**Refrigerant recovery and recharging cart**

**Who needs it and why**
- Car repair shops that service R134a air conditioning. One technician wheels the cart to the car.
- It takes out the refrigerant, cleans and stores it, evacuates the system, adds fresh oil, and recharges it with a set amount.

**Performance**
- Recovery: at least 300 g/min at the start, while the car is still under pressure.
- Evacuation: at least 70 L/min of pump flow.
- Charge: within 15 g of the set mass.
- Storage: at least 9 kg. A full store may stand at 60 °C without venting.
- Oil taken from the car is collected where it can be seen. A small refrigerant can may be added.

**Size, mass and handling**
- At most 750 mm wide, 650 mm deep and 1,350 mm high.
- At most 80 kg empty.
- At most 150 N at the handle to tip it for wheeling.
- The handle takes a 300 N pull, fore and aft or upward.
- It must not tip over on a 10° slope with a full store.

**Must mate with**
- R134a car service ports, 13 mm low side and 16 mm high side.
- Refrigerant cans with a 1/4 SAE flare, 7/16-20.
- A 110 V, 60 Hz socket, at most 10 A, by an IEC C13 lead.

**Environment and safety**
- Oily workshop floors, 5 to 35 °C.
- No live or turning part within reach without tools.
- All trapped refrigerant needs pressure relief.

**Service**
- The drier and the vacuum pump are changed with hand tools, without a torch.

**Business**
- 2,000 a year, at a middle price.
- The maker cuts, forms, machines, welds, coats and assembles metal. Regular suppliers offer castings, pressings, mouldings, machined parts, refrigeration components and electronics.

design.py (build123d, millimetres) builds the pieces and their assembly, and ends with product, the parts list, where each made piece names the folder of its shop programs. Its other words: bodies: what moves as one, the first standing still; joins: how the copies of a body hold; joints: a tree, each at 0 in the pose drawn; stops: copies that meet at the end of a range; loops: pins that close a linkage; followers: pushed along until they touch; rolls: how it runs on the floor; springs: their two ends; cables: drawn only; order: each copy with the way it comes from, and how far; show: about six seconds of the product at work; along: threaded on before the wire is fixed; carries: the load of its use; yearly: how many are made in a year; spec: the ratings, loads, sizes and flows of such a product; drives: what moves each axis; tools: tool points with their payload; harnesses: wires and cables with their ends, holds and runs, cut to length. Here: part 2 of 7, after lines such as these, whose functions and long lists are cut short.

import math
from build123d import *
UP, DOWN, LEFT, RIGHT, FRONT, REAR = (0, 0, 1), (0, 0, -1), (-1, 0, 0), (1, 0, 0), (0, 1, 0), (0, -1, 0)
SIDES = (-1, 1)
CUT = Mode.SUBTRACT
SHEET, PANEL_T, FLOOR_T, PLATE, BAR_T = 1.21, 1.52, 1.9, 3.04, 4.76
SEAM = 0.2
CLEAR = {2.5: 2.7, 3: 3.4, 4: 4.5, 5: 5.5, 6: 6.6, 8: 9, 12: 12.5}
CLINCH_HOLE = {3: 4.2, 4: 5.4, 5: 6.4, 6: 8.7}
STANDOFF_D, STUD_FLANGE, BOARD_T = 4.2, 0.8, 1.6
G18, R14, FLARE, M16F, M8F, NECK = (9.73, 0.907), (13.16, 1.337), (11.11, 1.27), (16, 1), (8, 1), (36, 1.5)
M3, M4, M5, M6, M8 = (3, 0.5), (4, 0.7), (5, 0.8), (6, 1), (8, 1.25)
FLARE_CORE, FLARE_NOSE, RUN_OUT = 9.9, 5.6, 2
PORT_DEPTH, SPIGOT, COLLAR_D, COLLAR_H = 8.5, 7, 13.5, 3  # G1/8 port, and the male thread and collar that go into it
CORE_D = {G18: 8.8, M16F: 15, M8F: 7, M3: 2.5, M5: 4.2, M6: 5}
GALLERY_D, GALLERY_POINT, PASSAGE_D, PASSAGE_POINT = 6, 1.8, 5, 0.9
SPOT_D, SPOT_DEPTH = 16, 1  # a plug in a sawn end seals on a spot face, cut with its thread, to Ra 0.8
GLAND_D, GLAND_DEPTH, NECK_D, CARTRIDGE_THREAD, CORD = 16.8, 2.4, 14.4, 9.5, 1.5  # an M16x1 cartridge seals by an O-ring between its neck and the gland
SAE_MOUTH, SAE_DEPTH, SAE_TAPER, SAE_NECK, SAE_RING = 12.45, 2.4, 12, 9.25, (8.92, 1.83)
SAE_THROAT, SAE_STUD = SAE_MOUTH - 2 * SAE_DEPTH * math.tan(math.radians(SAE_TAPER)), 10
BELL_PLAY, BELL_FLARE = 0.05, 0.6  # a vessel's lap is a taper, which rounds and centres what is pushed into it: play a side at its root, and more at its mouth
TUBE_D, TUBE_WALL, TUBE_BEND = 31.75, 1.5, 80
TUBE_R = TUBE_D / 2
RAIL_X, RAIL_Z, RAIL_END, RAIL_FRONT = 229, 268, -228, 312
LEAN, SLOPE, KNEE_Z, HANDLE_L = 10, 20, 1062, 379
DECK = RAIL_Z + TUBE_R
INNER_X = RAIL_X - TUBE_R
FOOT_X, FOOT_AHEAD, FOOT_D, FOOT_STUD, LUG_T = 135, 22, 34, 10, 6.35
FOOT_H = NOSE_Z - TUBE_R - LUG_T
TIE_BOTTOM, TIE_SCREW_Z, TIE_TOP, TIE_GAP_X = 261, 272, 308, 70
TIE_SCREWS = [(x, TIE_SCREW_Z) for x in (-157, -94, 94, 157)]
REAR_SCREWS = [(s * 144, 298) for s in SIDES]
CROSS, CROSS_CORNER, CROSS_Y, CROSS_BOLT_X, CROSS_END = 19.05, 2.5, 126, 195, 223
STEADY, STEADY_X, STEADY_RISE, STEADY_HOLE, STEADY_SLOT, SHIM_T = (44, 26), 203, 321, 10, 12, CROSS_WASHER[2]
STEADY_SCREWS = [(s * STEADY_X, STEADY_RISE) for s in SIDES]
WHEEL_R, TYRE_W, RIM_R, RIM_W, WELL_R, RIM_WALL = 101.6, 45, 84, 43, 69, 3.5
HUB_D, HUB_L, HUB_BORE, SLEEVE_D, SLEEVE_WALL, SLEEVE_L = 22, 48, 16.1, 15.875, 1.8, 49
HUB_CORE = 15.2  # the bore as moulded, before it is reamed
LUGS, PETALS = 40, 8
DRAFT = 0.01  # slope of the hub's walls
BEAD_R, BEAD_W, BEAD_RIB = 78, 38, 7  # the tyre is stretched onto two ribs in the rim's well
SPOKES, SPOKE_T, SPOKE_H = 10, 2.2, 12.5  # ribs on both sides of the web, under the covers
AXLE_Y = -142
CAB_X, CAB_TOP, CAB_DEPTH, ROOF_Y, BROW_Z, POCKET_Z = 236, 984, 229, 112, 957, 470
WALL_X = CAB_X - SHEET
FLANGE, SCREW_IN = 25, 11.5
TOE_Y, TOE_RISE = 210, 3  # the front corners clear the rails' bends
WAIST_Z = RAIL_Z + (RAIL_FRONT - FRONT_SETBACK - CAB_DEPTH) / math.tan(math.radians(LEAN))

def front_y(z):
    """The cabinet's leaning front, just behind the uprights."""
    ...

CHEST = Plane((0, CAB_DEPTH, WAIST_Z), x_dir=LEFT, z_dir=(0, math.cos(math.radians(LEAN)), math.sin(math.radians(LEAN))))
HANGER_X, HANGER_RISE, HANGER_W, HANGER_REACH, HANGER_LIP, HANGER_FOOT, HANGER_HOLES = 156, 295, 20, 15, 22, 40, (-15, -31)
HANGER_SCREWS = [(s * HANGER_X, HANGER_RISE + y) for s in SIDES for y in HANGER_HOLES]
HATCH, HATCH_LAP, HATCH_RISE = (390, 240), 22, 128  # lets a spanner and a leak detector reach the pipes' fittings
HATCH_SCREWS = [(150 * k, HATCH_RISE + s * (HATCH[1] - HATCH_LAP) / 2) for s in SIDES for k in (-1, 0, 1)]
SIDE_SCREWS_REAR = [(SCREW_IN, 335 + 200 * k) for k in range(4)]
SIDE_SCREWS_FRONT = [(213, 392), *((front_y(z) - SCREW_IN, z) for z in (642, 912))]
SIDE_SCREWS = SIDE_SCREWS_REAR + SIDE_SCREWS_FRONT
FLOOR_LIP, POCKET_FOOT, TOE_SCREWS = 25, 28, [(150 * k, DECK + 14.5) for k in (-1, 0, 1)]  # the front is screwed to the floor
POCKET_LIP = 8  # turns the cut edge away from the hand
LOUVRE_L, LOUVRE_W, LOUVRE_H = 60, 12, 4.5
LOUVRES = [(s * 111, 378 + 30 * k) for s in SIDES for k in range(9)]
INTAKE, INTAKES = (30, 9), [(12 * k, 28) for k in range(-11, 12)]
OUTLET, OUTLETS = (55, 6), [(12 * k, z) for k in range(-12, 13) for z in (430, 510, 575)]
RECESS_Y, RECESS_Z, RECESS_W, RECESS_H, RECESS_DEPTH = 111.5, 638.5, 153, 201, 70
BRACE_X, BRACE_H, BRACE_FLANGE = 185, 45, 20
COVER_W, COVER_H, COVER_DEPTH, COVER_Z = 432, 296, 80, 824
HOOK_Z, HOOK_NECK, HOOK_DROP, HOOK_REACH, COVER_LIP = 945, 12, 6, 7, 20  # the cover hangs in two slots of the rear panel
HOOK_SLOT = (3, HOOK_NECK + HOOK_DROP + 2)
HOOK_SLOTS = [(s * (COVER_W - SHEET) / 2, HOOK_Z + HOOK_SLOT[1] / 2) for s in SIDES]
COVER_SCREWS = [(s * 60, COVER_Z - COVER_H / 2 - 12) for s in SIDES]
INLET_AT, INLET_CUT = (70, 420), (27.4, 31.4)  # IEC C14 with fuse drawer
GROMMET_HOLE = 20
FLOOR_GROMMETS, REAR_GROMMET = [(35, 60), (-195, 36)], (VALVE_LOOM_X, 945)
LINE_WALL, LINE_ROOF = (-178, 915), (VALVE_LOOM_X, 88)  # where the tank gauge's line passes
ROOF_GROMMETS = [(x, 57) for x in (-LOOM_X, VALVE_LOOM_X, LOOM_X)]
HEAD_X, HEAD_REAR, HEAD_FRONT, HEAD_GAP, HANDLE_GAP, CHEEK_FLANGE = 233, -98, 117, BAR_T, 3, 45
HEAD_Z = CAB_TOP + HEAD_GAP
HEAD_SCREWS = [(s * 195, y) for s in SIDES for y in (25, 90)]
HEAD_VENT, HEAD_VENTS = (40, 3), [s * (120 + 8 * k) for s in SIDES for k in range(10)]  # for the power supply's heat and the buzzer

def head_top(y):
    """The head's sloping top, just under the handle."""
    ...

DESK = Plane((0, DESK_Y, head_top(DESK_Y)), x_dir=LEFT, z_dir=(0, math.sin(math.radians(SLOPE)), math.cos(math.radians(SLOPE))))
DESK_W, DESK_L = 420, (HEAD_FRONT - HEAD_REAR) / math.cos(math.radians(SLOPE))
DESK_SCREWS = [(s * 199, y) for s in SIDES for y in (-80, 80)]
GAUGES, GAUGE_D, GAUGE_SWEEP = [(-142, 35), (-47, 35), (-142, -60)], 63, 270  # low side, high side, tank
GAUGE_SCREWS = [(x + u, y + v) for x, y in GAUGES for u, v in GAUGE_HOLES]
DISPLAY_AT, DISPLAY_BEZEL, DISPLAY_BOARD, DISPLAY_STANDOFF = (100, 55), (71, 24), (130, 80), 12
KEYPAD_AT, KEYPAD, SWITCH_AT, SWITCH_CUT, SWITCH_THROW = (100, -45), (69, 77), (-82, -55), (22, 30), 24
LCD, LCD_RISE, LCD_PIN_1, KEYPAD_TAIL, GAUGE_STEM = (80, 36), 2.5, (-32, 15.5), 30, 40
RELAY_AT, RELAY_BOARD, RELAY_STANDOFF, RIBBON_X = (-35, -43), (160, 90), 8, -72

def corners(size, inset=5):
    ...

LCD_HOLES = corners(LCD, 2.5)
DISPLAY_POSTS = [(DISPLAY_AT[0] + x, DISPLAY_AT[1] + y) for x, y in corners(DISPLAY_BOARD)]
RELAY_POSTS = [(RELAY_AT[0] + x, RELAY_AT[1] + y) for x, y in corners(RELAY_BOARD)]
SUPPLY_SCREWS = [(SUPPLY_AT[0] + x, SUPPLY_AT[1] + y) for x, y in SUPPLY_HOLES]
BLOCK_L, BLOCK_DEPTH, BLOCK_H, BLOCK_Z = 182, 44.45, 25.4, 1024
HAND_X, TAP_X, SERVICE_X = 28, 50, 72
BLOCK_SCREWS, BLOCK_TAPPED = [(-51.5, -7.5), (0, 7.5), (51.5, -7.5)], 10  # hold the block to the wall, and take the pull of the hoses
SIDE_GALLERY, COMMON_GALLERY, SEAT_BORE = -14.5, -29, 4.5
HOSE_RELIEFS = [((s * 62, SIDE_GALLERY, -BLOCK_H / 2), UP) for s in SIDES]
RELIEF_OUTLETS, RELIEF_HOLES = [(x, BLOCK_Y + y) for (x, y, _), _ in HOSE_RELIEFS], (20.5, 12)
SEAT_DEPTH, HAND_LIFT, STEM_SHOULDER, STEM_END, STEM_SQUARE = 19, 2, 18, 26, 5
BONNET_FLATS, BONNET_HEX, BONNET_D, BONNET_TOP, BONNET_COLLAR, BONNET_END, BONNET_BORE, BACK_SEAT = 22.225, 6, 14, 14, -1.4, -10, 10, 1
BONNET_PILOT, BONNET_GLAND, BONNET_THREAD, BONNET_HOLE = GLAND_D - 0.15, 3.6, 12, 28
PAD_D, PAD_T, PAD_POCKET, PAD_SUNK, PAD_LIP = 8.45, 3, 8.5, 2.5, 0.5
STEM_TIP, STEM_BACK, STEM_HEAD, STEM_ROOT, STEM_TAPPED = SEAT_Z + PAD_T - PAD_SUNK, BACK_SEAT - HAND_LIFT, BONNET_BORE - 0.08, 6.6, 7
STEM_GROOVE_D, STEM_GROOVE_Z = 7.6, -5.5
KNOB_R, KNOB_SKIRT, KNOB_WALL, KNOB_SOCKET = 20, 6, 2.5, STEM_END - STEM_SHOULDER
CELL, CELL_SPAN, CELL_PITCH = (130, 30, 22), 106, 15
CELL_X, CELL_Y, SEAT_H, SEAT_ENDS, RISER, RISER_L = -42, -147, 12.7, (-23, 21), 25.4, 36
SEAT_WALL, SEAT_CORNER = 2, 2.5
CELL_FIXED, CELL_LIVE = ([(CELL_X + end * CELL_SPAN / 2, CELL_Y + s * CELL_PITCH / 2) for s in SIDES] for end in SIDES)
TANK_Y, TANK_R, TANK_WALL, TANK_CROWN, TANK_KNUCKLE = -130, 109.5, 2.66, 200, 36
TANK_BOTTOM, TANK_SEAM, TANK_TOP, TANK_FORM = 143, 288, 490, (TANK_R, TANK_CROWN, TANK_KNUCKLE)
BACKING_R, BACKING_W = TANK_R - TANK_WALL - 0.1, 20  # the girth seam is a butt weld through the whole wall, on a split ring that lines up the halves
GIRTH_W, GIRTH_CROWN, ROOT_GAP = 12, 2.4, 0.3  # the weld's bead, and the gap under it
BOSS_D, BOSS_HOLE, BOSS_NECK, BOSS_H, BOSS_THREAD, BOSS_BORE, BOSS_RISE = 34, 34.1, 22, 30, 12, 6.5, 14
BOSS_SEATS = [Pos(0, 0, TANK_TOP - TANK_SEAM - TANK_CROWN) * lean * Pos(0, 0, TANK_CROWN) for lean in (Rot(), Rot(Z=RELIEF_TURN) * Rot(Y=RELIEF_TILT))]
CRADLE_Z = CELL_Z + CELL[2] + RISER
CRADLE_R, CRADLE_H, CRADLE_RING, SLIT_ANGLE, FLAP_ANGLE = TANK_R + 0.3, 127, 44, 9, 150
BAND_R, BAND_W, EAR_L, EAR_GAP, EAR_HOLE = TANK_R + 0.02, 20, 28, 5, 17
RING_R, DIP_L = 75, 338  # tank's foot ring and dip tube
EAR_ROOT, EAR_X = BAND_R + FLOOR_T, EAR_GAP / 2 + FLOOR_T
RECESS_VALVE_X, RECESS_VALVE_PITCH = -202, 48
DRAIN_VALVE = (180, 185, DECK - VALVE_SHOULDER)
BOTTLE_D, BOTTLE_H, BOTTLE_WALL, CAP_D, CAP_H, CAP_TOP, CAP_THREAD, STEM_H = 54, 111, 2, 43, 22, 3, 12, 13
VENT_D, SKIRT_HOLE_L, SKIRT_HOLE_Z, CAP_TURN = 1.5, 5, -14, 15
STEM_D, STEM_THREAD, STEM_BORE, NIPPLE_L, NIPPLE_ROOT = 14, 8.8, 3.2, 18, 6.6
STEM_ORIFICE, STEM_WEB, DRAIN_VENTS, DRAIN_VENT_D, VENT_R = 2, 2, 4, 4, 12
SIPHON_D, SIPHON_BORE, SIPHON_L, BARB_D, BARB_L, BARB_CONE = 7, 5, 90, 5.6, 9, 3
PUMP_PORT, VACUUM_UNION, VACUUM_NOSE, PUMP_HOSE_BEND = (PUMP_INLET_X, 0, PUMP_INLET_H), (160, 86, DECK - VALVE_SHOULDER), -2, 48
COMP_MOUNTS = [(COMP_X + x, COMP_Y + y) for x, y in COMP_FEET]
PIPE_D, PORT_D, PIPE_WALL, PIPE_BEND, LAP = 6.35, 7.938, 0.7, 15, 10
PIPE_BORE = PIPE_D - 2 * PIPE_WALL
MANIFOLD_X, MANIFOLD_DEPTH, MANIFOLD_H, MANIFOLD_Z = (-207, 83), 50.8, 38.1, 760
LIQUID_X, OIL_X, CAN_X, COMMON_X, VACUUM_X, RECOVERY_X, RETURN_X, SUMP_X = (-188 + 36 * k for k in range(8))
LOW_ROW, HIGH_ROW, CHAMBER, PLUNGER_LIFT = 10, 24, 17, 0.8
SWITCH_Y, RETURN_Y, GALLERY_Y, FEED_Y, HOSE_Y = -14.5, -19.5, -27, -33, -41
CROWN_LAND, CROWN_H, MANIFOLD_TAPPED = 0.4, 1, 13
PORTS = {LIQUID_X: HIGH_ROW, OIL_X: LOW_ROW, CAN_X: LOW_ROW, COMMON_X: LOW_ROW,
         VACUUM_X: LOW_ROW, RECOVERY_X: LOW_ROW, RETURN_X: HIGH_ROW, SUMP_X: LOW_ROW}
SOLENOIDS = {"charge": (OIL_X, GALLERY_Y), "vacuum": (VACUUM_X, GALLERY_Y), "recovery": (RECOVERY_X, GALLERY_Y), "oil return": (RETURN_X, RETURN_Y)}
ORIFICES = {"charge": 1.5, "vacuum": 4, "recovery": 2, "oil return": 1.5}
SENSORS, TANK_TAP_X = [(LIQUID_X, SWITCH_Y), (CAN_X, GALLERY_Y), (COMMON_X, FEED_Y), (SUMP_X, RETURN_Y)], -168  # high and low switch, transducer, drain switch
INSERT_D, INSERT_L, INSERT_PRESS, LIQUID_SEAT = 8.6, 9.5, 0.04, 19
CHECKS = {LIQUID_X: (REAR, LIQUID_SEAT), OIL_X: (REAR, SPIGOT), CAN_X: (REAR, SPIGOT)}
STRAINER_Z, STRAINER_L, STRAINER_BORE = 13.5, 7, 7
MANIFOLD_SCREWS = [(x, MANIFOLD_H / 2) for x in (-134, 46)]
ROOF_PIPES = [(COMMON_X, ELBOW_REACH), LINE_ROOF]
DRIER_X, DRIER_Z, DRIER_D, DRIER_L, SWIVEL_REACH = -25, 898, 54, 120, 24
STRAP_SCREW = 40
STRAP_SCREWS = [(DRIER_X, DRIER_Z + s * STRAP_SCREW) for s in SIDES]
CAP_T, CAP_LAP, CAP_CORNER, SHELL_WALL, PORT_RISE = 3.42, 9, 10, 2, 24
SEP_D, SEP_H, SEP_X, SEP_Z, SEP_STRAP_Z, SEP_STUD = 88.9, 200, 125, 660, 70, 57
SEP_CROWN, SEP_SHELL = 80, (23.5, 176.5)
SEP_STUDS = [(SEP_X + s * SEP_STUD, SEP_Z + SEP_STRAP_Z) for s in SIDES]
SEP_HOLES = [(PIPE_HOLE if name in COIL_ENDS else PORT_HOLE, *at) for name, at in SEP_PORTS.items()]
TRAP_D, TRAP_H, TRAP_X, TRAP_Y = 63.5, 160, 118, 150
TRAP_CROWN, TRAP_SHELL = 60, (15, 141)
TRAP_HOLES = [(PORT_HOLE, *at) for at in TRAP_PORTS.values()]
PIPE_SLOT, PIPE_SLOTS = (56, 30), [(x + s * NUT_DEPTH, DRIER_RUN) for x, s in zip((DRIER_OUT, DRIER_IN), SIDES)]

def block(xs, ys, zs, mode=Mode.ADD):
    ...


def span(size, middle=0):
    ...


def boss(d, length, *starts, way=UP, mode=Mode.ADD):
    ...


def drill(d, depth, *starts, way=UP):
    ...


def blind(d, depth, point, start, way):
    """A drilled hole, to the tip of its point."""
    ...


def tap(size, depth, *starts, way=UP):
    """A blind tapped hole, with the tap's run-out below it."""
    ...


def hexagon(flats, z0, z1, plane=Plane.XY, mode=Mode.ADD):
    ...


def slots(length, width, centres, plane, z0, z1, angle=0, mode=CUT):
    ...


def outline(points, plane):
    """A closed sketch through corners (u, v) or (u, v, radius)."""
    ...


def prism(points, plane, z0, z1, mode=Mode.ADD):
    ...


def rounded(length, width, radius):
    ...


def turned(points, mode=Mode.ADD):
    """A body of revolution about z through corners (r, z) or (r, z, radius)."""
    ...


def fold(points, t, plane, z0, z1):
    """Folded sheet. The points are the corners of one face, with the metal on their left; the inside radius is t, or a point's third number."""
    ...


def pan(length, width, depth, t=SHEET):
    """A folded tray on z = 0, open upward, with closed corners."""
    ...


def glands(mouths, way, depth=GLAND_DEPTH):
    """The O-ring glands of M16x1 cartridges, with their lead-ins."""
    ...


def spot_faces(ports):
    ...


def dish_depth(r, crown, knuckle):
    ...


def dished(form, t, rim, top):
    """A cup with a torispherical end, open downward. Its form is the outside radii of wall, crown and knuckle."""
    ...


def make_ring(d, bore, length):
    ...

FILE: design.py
def make_rear_tie():
    half = [(TIE_GAP_X, DECK + 1, 3), (TIE_GAP_X, TIE_BOTTOM, 3), (INNER_X + 4, TIE_BOTTOM), (INNER_X + 4, TIE_TOP, 3)]
    with BuildPart() as tie:
        prism(half + [(-x, *rest) for x, *rest in half[::-1]], Plane.XZ, -PLATE, 0)
        drill(TUBE_D, PLATE, *((s * RAIL_X, 0, RAIL_Z) for s in SIDES), way=FRONT)  # coped to the rails
        slots(2 * (TIE_SCREW_Z - TIE_BOTTOM) + CLEAR[6], CLEAR[6], [(x, TIE_BOTTOM) for x, _ in TIE_SCREWS], Plane.XZ, -PLATE, 0, 90)
        drill(CLINCH_HOLE[6], PLATE, *((x, 0, z) for x, z in REAR_SCREWS), way=FRONT)
    return tie.part


def make_cross_tube():
    """Coped to the rails and welded all round; the top beads are ground flush under the floor."""
    with BuildPart() as tube:
        prism(rounded(CROSS, CROSS, CROSS_CORNER), Plane.YZ, -CROSS_END, CROSS_END)
        prism(rounded(CROSS - 2 * TUBE_WALL, CROSS - 2 * TUBE_WALL, CROSS_CORNER - TUBE_WALL), Plane.YZ, -CROSS_END, CROSS_END, CUT)
        drill(TUBE_D, CROSS, *((s * RAIL_X, -CROSS / 2, CROSS / 2 - TUBE_R) for s in SIDES), way=FRONT)
        drill(CLEAR[6], CROSS, *((s * CROSS_BOLT_X, 0, -CROSS / 2) for s in SIDES))
    return tube.part


def make_foot_lug():
    with BuildPart() as lug:
        slots(FOOT_AHEAD + 26, 24, [(0, FOOT_AHEAD / 2 - 1)], Plane.XY, 0, LUG_T, 90, Mode.ADD)
        drill(M8[0], LUG_T, (0, FOOT_AHEAD, 0))
    return lug.part


def make_upright_lug():
    with BuildPart() as lug:
        prism(rounded(*STEADY, 4), Plane((STEADY_HOLE, 0, 0)), 0, PLATE)
        slots(STEADY_SLOT, CLEAR[6], [(0, 0)], Plane.XY, 0, PLATE, 90)
    return lug.part


def make_rubber_foot():
    with BuildPart() as foot:
        turned([(0, 0), (FOOT_D / 2, 0, 3), (FOOT_D / 2, FOOT_H, 2), (0, FOOT_H)])
        boss(M8[0], FOOT_H + FOOT_STUD)
    return foot.part


def make_axle_sleeve():
    return make_ring(SLEEVE_D, SLEEVE_D - 2 * SLEEVE_WALL, SLEEVE_L)


def make_rim_moulding():
    side, hub, web, band = RIM_W / 2, HUB_L / 2, RIM_WALL / 2, WELL_R + RIM_WALL - 0.4
    half = [(HUB_CORE / 2, 1), (HUB_CORE / 2 + DRAFT * hub, hub), (HUB_D / 2, hub), (HUB_D / 2 + DRAFT * (hub - web), web, 1),
            (WELL_R - 0.4, web, 1), (WELL_R, side, 1),
            (RIM_R, side), (RIM_R, BEAD_W / 2), (band, side - RIM_WALL, 1.5),
            (band, BEAD_RIB + 1.3, 1), (BEAD_R, BEAD_RIB + 1), (BEAD_R, BEAD_RIB - 1), (band, BEAD_RIB - 1.3, 1)]
    quarter = [(SPOKE_T / 2 - 0.2, SPOKE_H), (SPOKE_T / 2, web - 0.1, 1), (SPOKE_T, web - 0.1)]
    flank = quarter + [(y, -z, *rest) for y, z, *rest in quarter[::-1]]
    with BuildPart() as spoke:
        prism(flank + [(-y, *rest) for y, *rest in flank[::-1]], Plane.YZ, HUB_D / 2 - 1, WELL_R + 1)
    with BuildPart() as rim:
        turned(half + [(r, -z, *rest) for r, z, *rest in half[::-1]])
        with PolarLocations(0, SPOKES):
            add(spoke.part)
    return rim.part


def make_wheel_rim():
    moulding = make_rim_moulding()
    with BuildPart() as rim:
        add(moulding)
        drill(HUB_BORE, HUB_L, (0, 0, -HUB_L / 2))
    return rim.part


def make_tyre():
    side, bead, notch = TYRE_W / 2, BEAD_W / 2, 2.5
    rib = [(RIM_R + 3, side), (RIM_R + 4, side + 0.8), (RIM_R + 5, side + 0.8), (RIM_R + 6, side)]  # round each side wall
    half = [(BEAD_R - 0.3, bead), (RIM_R, bead), (RIM_R, RIM_W / 2), (RIM_R + 2, side), *rib, (WHEEL_R - 1, side, 6), (WHEEL_R, 2)]
    with BuildPart() as groove:
        prism([(WHEEL_R - notch, 2.5), (WHEEL_R + 1, 2.5), (WHEEL_R + 1, side + 1), (WHEEL_R - 10, side + 1), (WHEEL_R - notch - 1, side - 5)], Plane.XZ, -2.5, 2.5)
    with BuildPart() as tyre:
        turned(half + [(r, -z, *rest) for r, z, *rest in half[::-1]])
        for flip, start in ((0, 2), (180, 2 + 180 / LUGS)):  # two staggered rows of lugs
            with PolarLocations(0, LUGS, start):
                add(groove.part, rotation=(flip, 0, 0), mode=CUT)
    return tyre.part


def make_wheel_cover():
    bore, edge, top, low, wall = HUB_D / 2 - 0.04, WELL_R - 2, HUB_L / 2 - 0.5, 20, 2.8
    with BuildPart() as petals:
        with BuildSketch():
            with PolarLocations(0, PETALS, 20):
                add(outline([(23, -7.5, 8), (70, -19), (70, 19), (23, 7.5, 8)], Plane.XY))
        extrude(amount=HUB_L)
        turned([(20, top - 1.6), (edge - 4, low), (edge - 4, top), (20, top)], Mode.INTERSECT)
    with BuildPart() as cover:
        turned([(bore + DRAFT * (top - 14), 14), (bore, top), (16, top), (edge, low, 2), (edge + 0.1, 13), (edge - 2, 13), (edge - 2.2, low - 2, 1),
                (20, top - wall - 0.5), (bore + wall, top - wall, 1), (bore + wall - 0.2, 14)])
        add(petals.part, mode=CUT)
    return cover.part


# ---------------------------------------------------------------- Cabinet


def make_floor():
    rear, front, bend = SHEET + PLATE, CAB_DEPTH - SHEET, 2 * FLOOR_T
    with BuildPart() as floor:
        block(span(2 * RAIL_X), (rear + bend + 1, TOE_Y), (0, FLOOR_T))
        fold([(CROSS_Y, 0), (front, 0), (front, FLOOR_LIP)], FLOOR_T, Plane.YZ, -INNER_X, INNER_X)
        for s in SIDES:
            fold([(CROSS_Y, FLOOR_T), (rear, FLOOR_T), (rear, TIE_BOTTOM - DECK)], FLOOR_T, Plane.YZ, s * (TIE_GAP_X + 5), s * 180)
        drill(CLINCH_HOLE[6], FLOOR_T, *((x, rear, z - DECK) for x, z in TIE_SCREWS), way=FRONT)
        drill(CLINCH_HOLE[6], FLOOR_T, *((x, front, z - DECK) for x, z in TOE_SCREWS), way=REAR)
        drill(CLEAR[6], FLOOR_T, *((x, y, 0) for x, y in COMP_MOUNTS), *((s * CROSS_BOLT_X, CROSS_Y, 0) for s in SIDES))
        drill(CLEAR[8], FLOOR_T, (TRAP_X, TRAP_Y, 0))
        drill(FLARE[0] + 0.4, FLOOR_T, *((x, y, 0) for x, y, _ in (DRAIN_VALVE, VACUUM_UNION)))
        drill(GROMMET_HOLE, FLOOR_T, *((x, y, 0) for x, y in FLOOR_GROMMETS))
        slots(*INTAKE, INTAKES, Plane.XY, 0, FLOOR_T, 90)
    return floor.part


def make_rear_panel():
    bend, inside = 2 * SHEET, WALL_X - 2 * SHEET
    with BuildPart() as hood:  # the louvre tool's ends are hipped
        prism([(0, -LOUVRE_W / 2), (-LOUVRE_H, -LOUVRE_W / 2), (0, LOUVRE_W / 2)], Plane.YZ, *span(LOUVRE_L))
        prism([(-LOUVRE_L / 2, 0), (LOUVRE_H - LOUVRE_L / 2, -LOUVRE_H), (LOUVRE_L / 2 - LOUVRE_H, -LOUVRE_H), (LOUVRE_L / 2, 0)], Plane.XY, *span(LOUVRE_W), Mode.INTERSECT)
    holes = [(CLEAR[6], REAR_SCREWS + [(x, MANIFOLD_Z + z) for x, z in MANIFOLD_SCREWS]),
             (CLINCH_HOLE[5], COVER_SCREWS + STRAP_SCREWS), (5, SEP_STUDS),
             (16, [(x, MANIFOLD_Z + z) for x, z in PORTS.items()]), (GROMMET_HOLE, [REAR_GROMMET, LINE_WALL])]
    with BuildPart() as panel:
        fold([(-WALL_X, FLANGE), (-WALL_X, 0), (WALL_X, 0), (WALL_X, FLANGE)], SHEET, Plane.XY, DECK, CAB_TOP - bend)
        fold([(ROOF_Y, CAB_TOP), (0, CAB_TOP), (0, BROW_Z)], SHEET, Plane.YZ, -inside, inside)
        block(span(2 * WALL_X), (bend + 0.5, ROOF_Y), (CAB_TOP - SHEET, CAB_TOP))
        for d, places in holes:
            drill(d, SHEET, *((x, 0, z) for x, z in places), way=FRONT)
        drill(CLINCH_HOLE[6], 2 * CAB_X, *((-CAB_X, y, z) for y, z in SIDE_SCREWS_REAR), way=RIGHT)
        slots(*PIPE_SLOT, PIPE_SLOTS, Plane.XZ, -SHEET, 0, 90)
        for x, z in HOOK_SLOTS:
            block(span(HOOK_SLOT[0], x), (0, SHEET), span(HOOK_SLOT[1], z), CUT)
        drill(CLEAR[6], SHEET, *((x, y, CAB_TOP) for x, y in HEAD_SCREWS), way=DOWN)
        drill(GROMMET_HOLE, SHEET, *((x, y, CAB_TOP) for x, y in ROOF_GROMMETS + ROOF_PIPES), way=DOWN)
        drill(RELIEF_HOLES[1], SHEET, *((x, y, CAB_TOP) for x, y in RELIEF_OUTLETS), way=DOWN)
        for depth, mode in ((0, Mode.ADD), (SHEET, CUT)):
            with Locations(*((x, depth, z) for x, z in LOUVRES)):
                add(hood.part, mode=mode)
    return panel.part


def side_blank():
    prism([(0, DECK), (TOE_Y, DECK), (CAB_DEPTH + SHEET, DECK + TOE_RISE), (front_y(POCKET_Z), POCKET_Z), (front_y(BROW_Z), BROW_Z),
           (ROOF_Y, CAB_TOP), (0, CAB_TOP)], Plane.YZ, 0, SHEET)
    drill(CLEAR[6], SHEET, *((0, y, z) for y, z in SIDE_SCREWS), way=RIGHT)


def make_left_panel():
    with BuildPart() as panel:
        side_blank()
        block((0, SHEET), span(RECESS_W, RECESS_Y), span(RECESS_H, RECESS_Z), CUT)
    return panel.part


def make_right_panel():
    with BuildPart() as panel:
        side_blank()
        block((0, SHEET), *map(span, INLET_CUT, INLET_AT), CUT)
    return panel.part


def make_recess():
    with BuildPart() as recess:
        pan(RECESS_W + 2 * SHEET, RECESS_H + 2 * SHEET, RECESS_DEPTH)
        drill(FLARE[0] + 0.4, SHEET, *((s * RECESS_VALVE_PITCH / 2, RECESS_H / 2, RECESS_DEPTH - WALL_X - RECESS_VALVE_X) for s in SIDES), way=FRONT)
    return recess.part


def make_front_panel():
    inside = WALL_X - 2 * SHEET
    channel = [(WALL_X, -FLANGE), (WALL_X, 0), (-WALL_X, 0), (-WALL_X, -FLANGE)]
    leaning = Plane(CHEST.origin, x_dir=RIGHT, z_dir=CHEST.y_dir)
    with BuildPart() as panel:
        fold([(CAB_DEPTH, DECK + TOE_RISE), (CAB_DEPTH, WAIST_Z), (front_y(BROW_Z), BROW_Z), (ROOF_Y + 0.8, CAB_TOP - 0.4)], SHEET, Plane.YZ, -inside, inside)
        fold(channel, SHEET, Plane((0, CAB_DEPTH, 0)), DECK + POCKET_FOOT, WAIST_Z - 5)
        for ends in ((5, 60), (140, BROW_Z - WAIST_Z - 5)):  # the flange is cut away beside the recess
            fold(channel, SHEET, leaning, *ends)
        drill(CLINCH_HOLE[6], 2 * CAB_X, *((-CAB_X, y, z) for y, z in SIDE_SCREWS_FRONT), way=RIGHT)
        drill(CLEAR[6], SHEET, *((x, CAB_DEPTH, z) for x, z in TOE_SCREWS), way=REAR)
        drill(CLINCH_HOLE[5], SHEET, *map(CHEST.from_local_coords, HANGER_SCREWS + HATCH_SCREWS), way=-CHEST.z_dir)
        prism(rounded(*(size - 2 * HATCH_LAP for size in HATCH), 10), Plane(CHEST.location * Pos(0, HATCH_RISE)), -SHEET, 0, CUT)
        drill(CLINCH_HOLE[6], SHEET, *map(CHEST.from_local_coords, STEADY_SCREWS), way=-CHEST.z_dir)
        slots(*OUTLET, OUTLETS, Plane.XZ, -CAB_DEPTH, SHEET - CAB_DEPTH, 90)
    return panel.part


def make_service_hatch():
    with BuildPart() as hatch:
        prism(rounded(*HATCH, 8), Plane.XY, 0, SHEET)
        drill(CLEAR[5], SHEET, *((x, y - HATCH_RISE, 0) for x, y in HATCH_SCREWS))
    return hatch.part


def make_pocket():
    reach, top = front_y(POCKET_Z) - CAB_DEPTH - SHEET, POCKET_Z - DECK
    with BuildPart() as pocket:
        fold([(reach - POCKET_LIP, top), (reach, top), (0, POCKET_FOOT), (0, TOE_RISE)], SHEET, Plane.YZ, *span(2 * (WALL_X - SEAM)))
        drill(CLEAR[6], SHEET, *((x, 0, z - DECK) for x, z in TOE_SCREWS), way=FRONT)
    return pocket.part


def make_hose_hanger():
    with BuildPart() as hanger:
        fold([(-HANGER_FOOT, 0), (0, 0), (0, HANGER_REACH), (HANGER_LIP, HANGER_REACH)], FLOOR_T, Plane.YZ, *span(HANGER_W))
        tips = hanger.edges().filter_by(Axis.Z).group_by(Axis.Y)
        fillet(tips[0] + tips[-1], 5)
        drill(CLEAR[5], FLOOR_T, *((0, y, 0) for y in HANGER_HOLES))
    return hanger.part


def make_left_brace():
    """Spot welded into the corner between wall and roof, it carries the head."""
    reach, root, toe = ROOF_Y - 5, 2 * FLOOR_T + 1, 16
    flange = [(BRACE_FLANGE, 0), (0, 0), (0, -toe)]
    with BuildPart() as brace:
        prism([(root, -root), (root, -BRACE_H), (toe, -BRACE_H), (reach, -toe), (reach, -root)], Plane.YZ, 0, FLOOR_T)
        fold(flange, FLOOR_T, Plane.XZ, -reach, -root - FLOOR_T)
        fold(flange, FLOOR_T, Plane((0, 0, 0), RIGHT, DOWN), root + FLOOR_T, BRACE_H)
    return brace.part


def make_right_brace():
    left = make_left_brace()
    with BuildPart() as brace:
        add(left)
        mirror(about=Plane.YZ, mode=Mode.REPLACE)
    return brace.part


def make_rear_cover():
    bottom, seat, throat, tip = -COVER_H / 2, HOOK_Z - COVER_Z, COVER_DEPTH + SHEET + 0.8, COVER_DEPTH + HOOK_REACH
    hook = [(seat, COVER_DEPTH), (seat + HOOK_NECK, COVER_DEPTH), (seat + HOOK_NECK, tip, 3), (seat - HOOK_DROP, tip, 1), (seat - HOOK_DROP, throat + 1), (seat, throat)]
    with BuildPart() as cover:
        pan(COVER_W, COVER_H, COVER_DEPTH)
        for s in SIDES:
            prism(hook, Plane.YZ, s * COVER_W / 2, s * (COVER_W / 2 - SHEET))
        block(span(164), (bottom, bottom + SHEET), (COVER_DEPTH - 4, COVER_DEPTH), CUT)
        fold([(bottom - COVER_LIP, COVER_DEPTH - SHEET), (bottom, COVER_DEPTH - SHEET), (bottom, COVER_DEPTH / 2)], SHEET, Plane.YZ, *span(160))
        drill(CLEAR[6], SHEET, *((x, z - COVER_Z, COVER_DEPTH) for x, z in COVER_SCREWS), way=DOWN)
        slots(2 * (12 - HOSE_Y), 24, [(-LIQUID_X, COVER_DEPTH)], Plane.XZ, -bottom - SHEET, -bottom, 90)  # way out for the tank hose
    return cover.part


# ---------------------------------------------------------------- Head


def make_head_shell():
    holes = [(CLINCH_HOLE[6], HEAD_SCREWS), (GROMMET_HOLE, ROOF_GROMMETS + ROOF_PIPES),
             (STANDOFF_D, RELAY_POSTS), (CLEAR[3], SUPPLY_SCREWS), (RELIEF_HOLES[0], RELIEF_OUTLETS)]
    with BuildPart() as shell:
        fold([(HEAD_REAR, head_top(HEAD_REAR + SHEET) - HEAD_Z), (HEAD_REAR, 0), (HEAD_FRONT, 0), (HEAD_FRONT, head_top(HEAD_FRONT) - HEAD_Z)],
             SHEET, Plane.YZ, *span(2 * (HEAD_X - SHEET)))
        for d, places in holes:
            drill(d, SHEET, *((x, y, 0) for x, y in places))
        drill(BONNET_HOLE, SHEET, *((s * HAND_X, HEAD_FRONT, BLOCK_Z - HEAD_Z) for s in SIDES), way=REAR)
        drill(CLEAR[5], SHEET, *((x, HEAD_FRONT, BLOCK_Z - HEAD_Z + z) for x, z in BLOCK_SCREWS), way=REAR)
        drill(22, SHEET, *((s * SERVICE_X, HEAD_FRONT, BLOCK_Z - HEAD_Z) for s in SIDES), way=REAR)
        slots(*HEAD_VENT, [(x, BLOCK_Z - HEAD_Z) for x in HEAD_VENTS], Plane.XZ, -HEAD_FRONT, SHEET - HEAD_FRONT, 90)
    return shell.part


def make_left_cheek():
    bend = 2 * SHEET
    drop = HEAD_Z + bend / math.cos(math.radians(SLOPE))
    desk = Plane(DESK.origin - Vector(0, 0, HEAD_Z), DESK.x_dir, DESK.z_dir)
    with BuildPart() as cheek:
        prism([(HEAD_REAR, 0, bend), (HEAD_FRONT, 0, bend), (HEAD_FRONT, head_top(HEAD_FRONT) - drop), (HEAD_REAR, head_top(HEAD_REAR) - drop)], Plane.YZ, -HEAD_X, SHEET - HEAD_X)
        fold([(CHEEK_FLANGE - HEAD_X, 0), (-HEAD_X, 0), (-HEAD_X, -5)], SHEET, Plane(desk.origin, RIGHT, desk.y_dir), *span(DESK_L - 6))
        drill(CLINCH_HOLE[5], SHEET, *(desk.from_local_coords(point) for point in DESK_SCREWS if point[0] > 0), way=-desk.z_dir)
    return cheek.part


def make_right_cheek():
    left = make_left_cheek()
    with BuildPart() as cheek:
        add(left)
        mirror(about=Plane.YZ, mode=Mode.REPLACE)
    return cheek.part


def make_head_spacer():
    return make_ring(19.05, CLEAR[6], HEAD_GAP)

def make_control_panel():
    with BuildPart() as panel:
        prism(rounded(DESK_W, DESK_L, 3), Plane.XY, 0, PANEL_T)
        for d, places in ((CLEAR[5], DESK_SCREWS), (GAUGE_D + 1, GAUGES), (CLINCH_HOLE[3], GAUGE_SCREWS), (STANDOFF_D, DISPLAY_POSTS)):
            drill(d, PANEL_T, *((x, y, 0) for x, y in places))
        block(*(span(size + 1, at) for size, at in zip(DISPLAY_BEZEL, DISPLAY_AT)), (0, PANEL_T), CUT)
        block(*map(span, SWITCH_CUT, SWITCH_AT), (0, PANEL_T), CUT)
        slots(16, 5, [(KEYPAD_AT[0], KEYPAD_AT[1] + KEYPAD_TAIL)], Plane.XY, 0, PANEL_T)  # for the keypad's tail
    return panel.part


def make_board(size):
    with BuildPart() as board:
        prism(rounded(*size, 2), Plane.XY, 0, BOARD_T)
        drill(3.2, BOARD_T, *((x, y, 0) for x, y in corners(size)))
    return board.part


def make_display_board():
    blank = make_board(DISPLAY_BOARD)
    with BuildPart() as board:
        add(blank)
        drill(CLEAR[2.5], BOARD_T, *((x, y, 0) for x, y in LCD_HOLES))
    return board.part


def make_relay_board():
    return make_board(RELAY_BOARD)


BLOCK_PORTS = [*(((s * SERVICE_X, 0, 0), REAR) for s in SIDES), *(((s * TAP_X, SIDE_GALLERY, BLOCK_H / 2), DOWN) for s in SIDES), ((0, -BLOCK_DEPTH, 0), FRONT), *HOSE_RELIEFS]
PLUG_X = BLOCK_L / 2 - SPOT_DEPTH
BLOCK_PLUGS = [((-PLUG_X, SIDE_GALLERY, 0), RIGHT), ((PLUG_X, SIDE_GALLERY, 0), LEFT), ((PLUG_X, COMMON_GALLERY, 0), LEFT)]
BLOCK_GALLERIES = (PLUG_X - HAND_X, PLUG_X - HAND_X, PLUG_X + HAND_X + 4)
BLOCK_PASSAGES = (-SIDE_GALLERY, -SIDE_GALLERY, BLOCK_H / 2, BLOCK_H / 2, BLOCK_DEPTH + COMMON_GALLERY, BLOCK_H / 2, BLOCK_H / 2)
BLOCK_CHAMBERS = [(s * HAND_X, 0, 0) for s in SIDES]


def make_valve_block():
    """Each side's gallery joins its hose, gauge and chamber; the seats in the chambers' floors open into the common gallery."""
    with BuildPart() as body:
        block(span(BLOCK_L), (-BLOCK_DEPTH, 0), span(BLOCK_H))
        spot_faces(BLOCK_PLUGS)
        glands(BLOCK_CHAMBERS, REAR, BONNET_GLAND)
        for d, depth in ((M16F[0], BONNET_THREAD), (CORE_D[M16F], SEAT_DEPTH), (SEAT_BORE, -COMMON_GALLERY)):
            drill(d, depth, *BLOCK_CHAMBERS, way=REAR)
        for (start, way), depth in zip(BLOCK_PLUGS, BLOCK_GALLERIES):
            drill(GALLERY_D, depth, start, way=way)
        for (start, way), depth in zip(BLOCK_PORTS, BLOCK_PASSAGES):
            drill(PASSAGE_D, depth, start, way=way)
        for start, way in BLOCK_PORTS + BLOCK_PLUGS:  # G1/8
            tap(G18, PORT_DEPTH, start, way=way)
        tap(M5, BLOCK_TAPPED, *((x, 0, z) for x, z in BLOCK_SCREWS), way=REAR)
    return body.part


def make_bonnet():
    """Its hexagon passes through the head's wall and is pulled home on the block, at 25 N m with thread locker. Its pilot shuts the gland behind the O-ring."""
    r, neck, flat, top, bore, relief = M16F[0] / 2, NECK_D / 2, BONNET_FLATS / 2, BONNET_D / 2, BONNET_BORE / 2, BONNET_COLLAR - RUN_OUT
    with BuildPart() as bonnet:
        turned([(0, BACK_SEAT), (bore, BACK_SEAT), (bore, BONNET_END + 1), (bore + 0.5, BONNET_END), (neck, BONNET_END), (r, BONNET_END + r - neck),
                (r, relief), (neck, relief), (neck, BONNET_COLLAR), (BONNET_PILOT / 2, BONNET_COLLAR), (BONNET_PILOT / 2, 0), (flat + 2, 0),
                (flat + 2, BONNET_HEX - 1.2), (flat - 0.2, BONNET_HEX), (top, BONNET_HEX), (top, BONNET_TOP - 0.5), (top - 0.5, BONNET_TOP), (0, BONNET_TOP)])
        hexagon(BONNET_FLATS, BONNET_END, BONNET_TOP, mode=Mode.INTERSECT)
        drill(M8F[0], BONNET_TOP)
    return bonnet.part


def make_valve_stem(lip=PAD_LIP):
    """The rim of its tip is spun in over the pad."""
    head, r, root, groove = STEM_HEAD / 2, M8F[0] / 2, STEM_ROOT / 2, STEM_GROOVE_D / 2
    low, high = span(RUN_OUT, STEM_GROOVE_Z)
    pocket, knee, floor = PAD_POCKET / 2, STEM_TIP + 2 * PAD_LIP, STEM_TIP + PAD_SUNK
    with BuildPart() as stem:
        turned([(0, STEM_TIP), (head - lip, STEM_TIP), (head, knee), (head, low), (groove, low), (groove, high), (head, high), (head, STEM_BACK),
                (root, STEM_BACK), (root, STEM_BACK + RUN_OUT), (r, STEM_BACK + RUN_OUT), (r, STEM_SHOULDER + root - r), (root, STEM_SHOULDER),
                (root, STEM_END - 0.4), (root - 0.4, STEM_END), (0, STEM_END)])
        with Locations((0, 0, STEM_SHOULDER)), PolarLocations(STEM_SQUARE / 2, 4):  # square for the knob
            Box(root, STEM_ROOT, KNOB_SOCKET, align=(Align.MIN, Align.CENTER, Align.MIN), mode=CUT)
        turned([(0, STEM_TIP), (pocket - lip, STEM_TIP), (pocket, knee), (pocket, floor), (0, floor)], CUT)
        tap(M3, STEM_TAPPED, (0, 0, STEM_END), way=DOWN)
    return stem.part


def make_valve_pad():
    with BuildPart() as pad:
        turned([(0, 0), (PAD_D / 2 - 1.5 * PAD_LIP, 0), (PAD_D / 2, 3 * PAD_LIP), (PAD_D / 2, PAD_T - 0.4), (PAD_D / 2 - 0.3, PAD_T), (0, PAD_T)])
    return pad.part


def make_knob():
    top = KNOB_SOCKET + KNOB_WALL
    with BuildPart() as knob:
        turned([(0, 0), (5.3, 0), (5.5, KNOB_SOCKET, 0.8), (16.5, KNOB_SOCKET, 1), (16.8, -KNOB_SKIRT), (KNOB_R, -KNOB_SKIRT), (KNOB_R - 0.3, top, 3), (0, top)])
        with Locations((0, 0, 2)), PolarLocations(KNOB_R + 2, 12, 15):  # flutes
            Cone(3, 3.3, 18, mode=CUT)
        with BuildSketch():
            Rectangle(STEM_SQUARE + 0.25, STEM_SQUARE + 0.25)
        extrude(amount=KNOB_SOCKET, taper=0.6, mode=CUT)
        drill(CLEAR[3], top)
    return knob.part


# ---------------------------------------------------------------- Scale and tank


def make_cell_seat():
    with BuildPart() as seat:
        for wall, mode in ((0, Mode.ADD), (SEAT_WALL, CUT)):
            prism(rounded(SEAT_H - 2 * wall, RISER - 2 * wall, SEAT_CORNER - wall), Plane((0, 0, SEAT_H / 2), UP, FRONT), *SEAT_ENDS, mode)
        drill(CLEAR[6], SEAT_H, *((0, y - AXLE_Y, 0) for _, y in CELL_FIXED))
    return seat.part


def make_cell_plate():
    with BuildPart() as plate:
        prism(rounded(RISER, CELL[1], 2), Plane.XY, 0, FLOOR_T)
        drill(CLEAR[6], FLOOR_T, *((0, y - CELL_Y, 0) for _, y in CELL_FIXED))
    return plate.part


def make_cell_riser():
    with BuildPart() as riser:
        block(span(RISER), span(RISER_L), (0, RISER))
        drill(CLEAR[6], RISER, *((0, y - CELL_Y, 0) for _, y in CELL_LIVE))
    return riser.part


def make_cradle_base():
    with BuildPart() as base:
        boss(2 * CRADLE_R, BAR_T)
        drill(CLEAR[6], BAR_T, *((x, y - TANK_Y, 0) for x, y in CELL_LIVE))
        with PolarLocations(93, 4, 45):  # drains
            Hole(4)
    return base.part


def make_cradle_sleeve():
    """Rolled and seam-welded at its foot; above the slit, a flap is drawn round the tank."""
    outside = CRADLE_R + FLOOR_T
    with BuildPart() as sleeve:
        boss(2 * outside, CRADLE_H)
        drill(2 * CRADLE_R, CRADLE_H)
        block(span(SEAM), (-outside, 0), (0, CRADLE_H), CUT)
        block((-3, 0), (-outside, 0), (CRADLE_RING, CRADLE_H), CUT)
        slit = [(-r, z) for r, z in ((100, CRADLE_RING), (120, CRADLE_RING), (120, CRADLE_RING + 2), (100, CRADLE_RING + 2))]
        revolve(outline(slit, Plane.YZ), Axis((0, 0, 0), DOWN), FLAP_ANGLE, mode=CUT)
    return sleeve.part


def make_cradle_band():
    with BuildPart() as band:
        with BuildSketch() as section:
            Circle(EAR_ROOT)
            Rectangle(2 * EAR_X, EAR_ROOT + EAR_L, align=(Align.CENTER, Align.MAX))
            Circle(BAND_R, mode=CUT)
            Rectangle(EAR_GAP, EAR_ROOT + EAR_L, align=(Align.CENTER, Align.MAX), mode=CUT)
            for s in SIDES:
                fillet(section.vertices().sort_by_distance((s * EAR_X, -EAR_ROOT, 0))[0], FLOOR_T)
                fillet(section.vertices().sort_by_distance((s * EAR_GAP / 2, -BAND_R, 0))[0], 2 * FLOOR_T)
        extrude(amount=BAND_W)
        fillet(band.edges().filter_by(Axis.X).group_by(Axis.Y)[0], 3)
        slots(12, CLEAR[6], [(2.5 - EAR_ROOT - EAR_HOLE, BAND_W / 2)], Plane.YZ, -EAR_X, EAR_X)
    return band.part


def make_tank_cup(depth):
    with BuildPart() as cup:
        dished(TANK_FORM, TANK_WALL, 0, depth)
    return cup.part


def make_tank_top():
    dome = make_tank_cup(TANK_TOP - TANK_SEAM)
    with BuildPart() as half:
        add(dome)
        with Locations(*BOSS_SEATS):
            Cylinder(BOSS_HOLE / 2, BOSS_H, mode=CUT)
    return half.part


def make_tank_bottom():
    return make_tank_cup(TANK_SEAM - ROOT_GAP - TANK_BOTTOM)


def make_backing_ring():
    with BuildPart() as ring:
        boss(2 * BACKING_R, BACKING_W)
        drill(2 * (BACKING_R - FLOOR_T), BACKING_W)
        block(span(SEAM), (0, BACKING_R), (0, BACKING_W), CUT)
    return ring.part


def make_girth_weld():
    toes = [(TANK_R, z) for z in span(GIRTH_W)]
    with BuildPart() as bead:
        with BuildSketch(Plane.XZ):
            with BuildLine():
                ThreePointArc(toes[0], (TANK_R + GIRTH_CROWN, 0), toes[1])
                Line(*toes)
            make_face()
        revolve(axis=Axis.Z)
    return bead.part


def make_tank_ring():
    bore = RING_R - FLOOR_T
    height = TANK_BOTTOM - CRADLE_Z - BAR_T + TANK_CROWN - math.sqrt(TANK_CROWN**2 - bore**2)
    with BuildPart() as ring:
        boss(2 * RING_R, height)
        drill(2 * bore, height)
        block(span(SEAM), (0, RING_R), (0, height), CUT)
    return ring.part


def make_dip_tube():
    return make_ring(PIPE_D, PIPE_BORE, DIP_L)


def make_tank_boss():
    with BuildPart() as port:
        turned([(0, 0), (BOSS_NECK / 2, 0, 1), (BOSS_NECK / 2, -9, 2), (BOSS_D / 2, -10, 3), (BOSS_D / 2, -BOSS_H), (0, -BOSS_H)])
        turned([(0, 0), (SAE_MOUTH / 2, 0), (SAE_THROAT / 2, -SAE_DEPTH), (0, -SAE_DEPTH - SAE_THROAT / 2)], CUT)  # SAE J1926-1 port
        drill(FLARE[0], BOSS_THREAD, way=DOWN)  # 7/16-20 UNF
        drill(FLARE_CORE, BOSS_THREAD + RUN_OUT, way=DOWN)
        drill(BOSS_BORE, BOSS_H, way=DOWN)
    return port.part


# ---------------------------------------------------------------- Bottles


def make_bottle():
    r, neck, w = BOTTLE_D / 2, NECK[0] / 2, BOTTLE_WALL
    with BuildPart() as bottle:
        turned([(0, 0), (neck, 0), (neck, -22, 2), (r, -28, 7), (r, -BOTTLE_H, 6), (0, -BOTTLE_H)])
        turned([(0, 0), (neck - w, 0), (neck - w, -23, 4), (r - w, -29, 5), (r - w, w - BOTTLE_H, 4), (0, w - BOTTLE_H)], CUT)
    return bottle.part


def make_bottle_cap():
    r, neck = CAP_D / 2, NECK[0] / 2
    with BuildPart() as cap:
        turned([(0, 0), (r - 0.6, 0, 2), (r - 0.3, 4 - CAP_H), (r + 0.4, 3 - CAP_H), (r + 0.5, -CAP_H), (neck + 0.5, -CAP_H), (neck + 0.4, -CAP_THREAD),
                (neck, -CAP_THREAD), (neck, -CAP_TOP), (7, -CAP_TOP, 1), (6.8, -NIPPLE_L), (0, -NIPPLE_L)])
        drill(M8F[0], NIPPLE_L, way=DOWN)
        drill(VENT_D, CAP_TOP, (VENT_R, 0, 0), way=DOWN)
        drill(VENT_D, SKIRT_HOLE_L, (-r, 0, SKIRT_HOLE_Z), way=RIGHT)
    return cap.part


DRAIN_VENT_PLACES = [Vector(VENT_R, 0, 0).rotate(Axis.Z, 360 * (k + 0.5) / DRAIN_VENTS) for k in range(DRAIN_VENTS)]


def make_drain_cap():
    moulding = make_bottle_cap()
    with BuildPart() as cap:
        add(moulding)
        drill(DRAIN_VENT_D, CAP_TOP, *DRAIN_VENT_PLACES, way=DOWN)
    return cap.part


def make_bottle_stem():
    r, nipple, relief, end = STEM_D / 2, M8F[0] / 2, -STEM_H - RUN_OUT, -STEM_H - NIPPLE_L
    tip, web = end - BARB_L, -STEM_THREAD - RUN_OUT - STEM_WEB
    barb = [(SIPHON_BORE / 2, end), (SIPHON_BORE / 2, tip + BARB_CONE), (BARB_D / 2, tip + BARB_CONE), (SIPHON_BORE / 2 - 0.1, tip), (0, tip)]
    with BuildPart() as stem:
        turned([(0, 0), (r, 0), (r, 0.5 - STEM_H), (r - 0.5, -STEM_H), (NIPPLE_ROOT / 2, -STEM_H), (NIPPLE_ROOT / 2, relief), (nipple, relief),
                (nipple, end + 0.7), (nipple - 0.7, end), *barb])
        drill(FLARE[0], STEM_THREAD, way=DOWN)  # 1/4 SAE, 7/16-20 UNF
        drill(FLARE_CORE, STEM_THREAD + RUN_OUT, way=DOWN)
        turned([(0, tip), (STEM_BORE / 2, tip), (STEM_BORE / 2, web), (0, web + 0.3 * STEM_BORE)], CUT)
        drill(STEM_ORIFICE, -tip, way=DOWN)
    return stem.part


# ---------------------------------------------------------------- Refrigerant circuit

MANIFOLD_PLUGS = [*(((MANIFOLD_X[0] + SPOT_DEPTH, y, z), RIGHT) for y, z in ((GALLERY_Y, LOW_ROW), (FEED_Y, HIGH_ROW))),
                  *(((MANIFOLD_X[1] - SPOT_DEPTH, y, z), LEFT) for y, z in ((RETURN_Y, LOW_ROW), (FEED_Y, HIGH_ROW)))]
HOSE_PORT = ((LIQUID_X, HOSE_Y, 0), UP)
# Relief of the pipe from the hand valves, and of the stretch from the recovery valve to the regulator
PIPE_RELIEFS = [((RETURN_X, FEED_Y, 0), UP), ((RECOVERY_X, RETURN_Y, 0), UP)]
RELIEF_PORT, TANK_TAP = (((x, -MANIFOLD_DEPTH, HIGH_ROW), FRONT) for x in (LIQUID_X, TANK_TAP_X))
MANIFOLD_PORTS = [*(((x, 0, z), REAR) for x, z in PORTS.items()), *(((x, y, MANIFOLD_H), DOWN) for x, y in SENSORS), HOSE_PORT, RELIEF_PORT, TANK_TAP, *PIPE_RELIEFS]
MANIFOLD_GALLERIES = [abs(end - start[0]) for (start, _), end in zip(MANIFOLD_PLUGS, (COMMON_X + 4, OIL_X, RETURN_X - 4, COMMON_X))]
PORT_ENDS = {LIQUID_X: -LIQUID_SEAT - 2, COMMON_X: FEED_Y - 4, VACUUM_X: GALLERY_Y - 4, RECOVERY_X: GALLERY_Y - 4, RETURN_X: RETURN_Y + 5, SUMP_X: RETURN_Y}
MANIFOLD_PASSAGES = [*(-PORT_ENDS.get(x, GALLERY_Y) for x in PORTS), *(MANIFOLD_H - PORTS[x] for x, _ in SENSORS), HIGH_ROW, *[MANIFOLD_DEPTH + FEED_Y] * 2, HIGH_ROW, LOW_ROW]
MANIFOLD_CHAMBERS = [(x, y, MANIFOLD_H) for x, y in SOLENOIDS.values()]
# The seats of check valves and strainer, by the way that they go in: mouths and depth
INSERT_SEATS = {REAR: ([(x, 0, PORTS[x]) for x in CHECKS if x != LIQUID_X], SPIGOT + INSERT_L), FRONT: ([RELIEF_PORT[0]], MANIFOLD_DEPTH - LIQUID_SEAT),
                DOWN: ([(COMMON_X, FEED_Y, MANIFOLD_H)], MANIFOLD_H - STRAINER_Z)}


def make_manifold():
    """Four galleries: the service side, the tank side, the oil return, and the feed of the vacuum and recovery valves, to which all that leaves the car
    rises through the strainer. Each solenoid shuts an orifice in a raised seat on the floor of its chamber. The high-pressure switch
    stands ahead of the liquid check, with nothing that can be shut between it and the compressor. The drain switch stands on the oil return's
    outlet, and so reads the compressor's sump and the separator."""
    with BuildPart() as body:
        block(MANIFOLD_X, (-MANIFOLD_DEPTH, 0), (0, MANIFOLD_H))
        spot_faces(MANIFOLD_PLUGS)
        for (start, way), depth in zip(MANIFOLD_PLUGS, MANIFOLD_GALLERIES):
            blind(GALLERY_D, depth + GALLERY_POINT, GALLERY_POINT, start, way)
        glands(MANIFOLD_CHAMBERS, DOWN)
        for d, depth in ((M16F[0], CARTRIDGE_THREAD), (CORE_D[M16F], CHAMBER + CROWN_H)):
            drill(d, depth, *MANIFOLD_CHAMBERS, way=DOWN)
        for (x, y, z), d in zip(MANIFOLD_CHAMBERS, ORIFICES.values()):
            boss(d + 2 * CROWN_LAND, CROWN_H, (x, y, z - CHAMBER), way=DOWN)
            drill(d, MANIFOLD_H - LOW_ROW, (x, y, z), way=DOWN)
        for (start, way), depth in zip(MANIFOLD_PORTS, MANIFOLD_PASSAGES):
            blind(PASSAGE_D, depth, PASSAGE_POINT, start, way)
        for way, (mouths, depth) in INSERT_SEATS.items():
            drill(INSERT_D, depth, *mouths, way=way)
        for start, way in MANIFOLD_PORTS + MANIFOLD_PLUGS:  # G1/8
            tap(G18, PORT_DEPTH, start, way=way)
        tap(M6, MANIFOLD_TAPPED, *((x, 0, z) for x, z in MANIFOLD_SCREWS), way=REAR)
    return body.part


def make_drier_strap():
    r, end = DRIER_D / 2, STRAP_SCREW + 8
    with BuildPart() as strap:
        fold([(-end, 0), (-r, 0), (-r, DRIER_D, r - 1), (r, DRIER_D, r - 1), (r, 0), (end, 0)], SHEET, Plane.XZ, *span(20))
        drill(CLEAR[5], SHEET, *((s * STRAP_SCREW, 0, 0) for s in SIDES))
    return strap.part


def make_shell(d, ends):
    return make_ring(d, d - 2 * SHELL_WALL, ends[1] - ends[0])


def bell(r, t, root):
    """The tapered lap of a vessel's end, from its root downward."""
    turned([(r, root), (r + t, root), (r + BELL_FLARE + t, root - CAP_LAP), (r + BELL_FLARE, root - CAP_LAP)])


def make_dished_end(d, crown, holes=()):
    r = d / 2 + BELL_PLAY
    form = (r + CAP_T, crown, CAP_CORNER + CAP_T)
    root = -dish_depth(*form) - 1.5
    with BuildPart() as cap:
        dished(form, CAP_T, root, 0)
        bell(r, CAP_T, root)
        for hole, x, y in holes:
            drill(hole, -root, (x, y, 0), way=DOWN)
    return cap.part


def make_separator_shell():
    return make_shell(SEP_D, SEP_SHELL)


def make_separator_top():
    return make_dished_end(SEP_D, SEP_CROWN, SEP_HOLES)


def make_separator_bottom():
    return make_dished_end(SEP_D, SEP_CROWN)


def make_oil_trap_shell():
    return make_shell(TRAP_D, TRAP_SHELL)


def make_oil_trap_top():
    return make_dished_end(TRAP_D, TRAP_CROWN, TRAP_HOLES)


def make_oil_trap_bottom():
    """Flat, to stand on the floor, and therefore thicker."""
    r, root = TRAP_D / 2 + BELL_PLAY, -BAR_T - CAP_CORNER - 1.5
    with BuildPart() as cap:
        turned([(0, 0), (r + BAR_T, 0, CAP_CORNER + BAR_T), (r + BAR_T, root), (r, root), (r, -BAR_T, CAP_CORNER), (0, -BAR_T)])
        bell(r, BAR_T, root)
    return cap.part


def make_separator_strap():
    with BuildPart() as strap:
        prism(rounded(2 * SEP_STUD + 18, 38, 4), Plane.XY, 0, BAR_T)
        drill(CLEAR[5], BAR_T, *((s * SEP_STUD, 0, 0) for s in SIDES))
    return strap.part
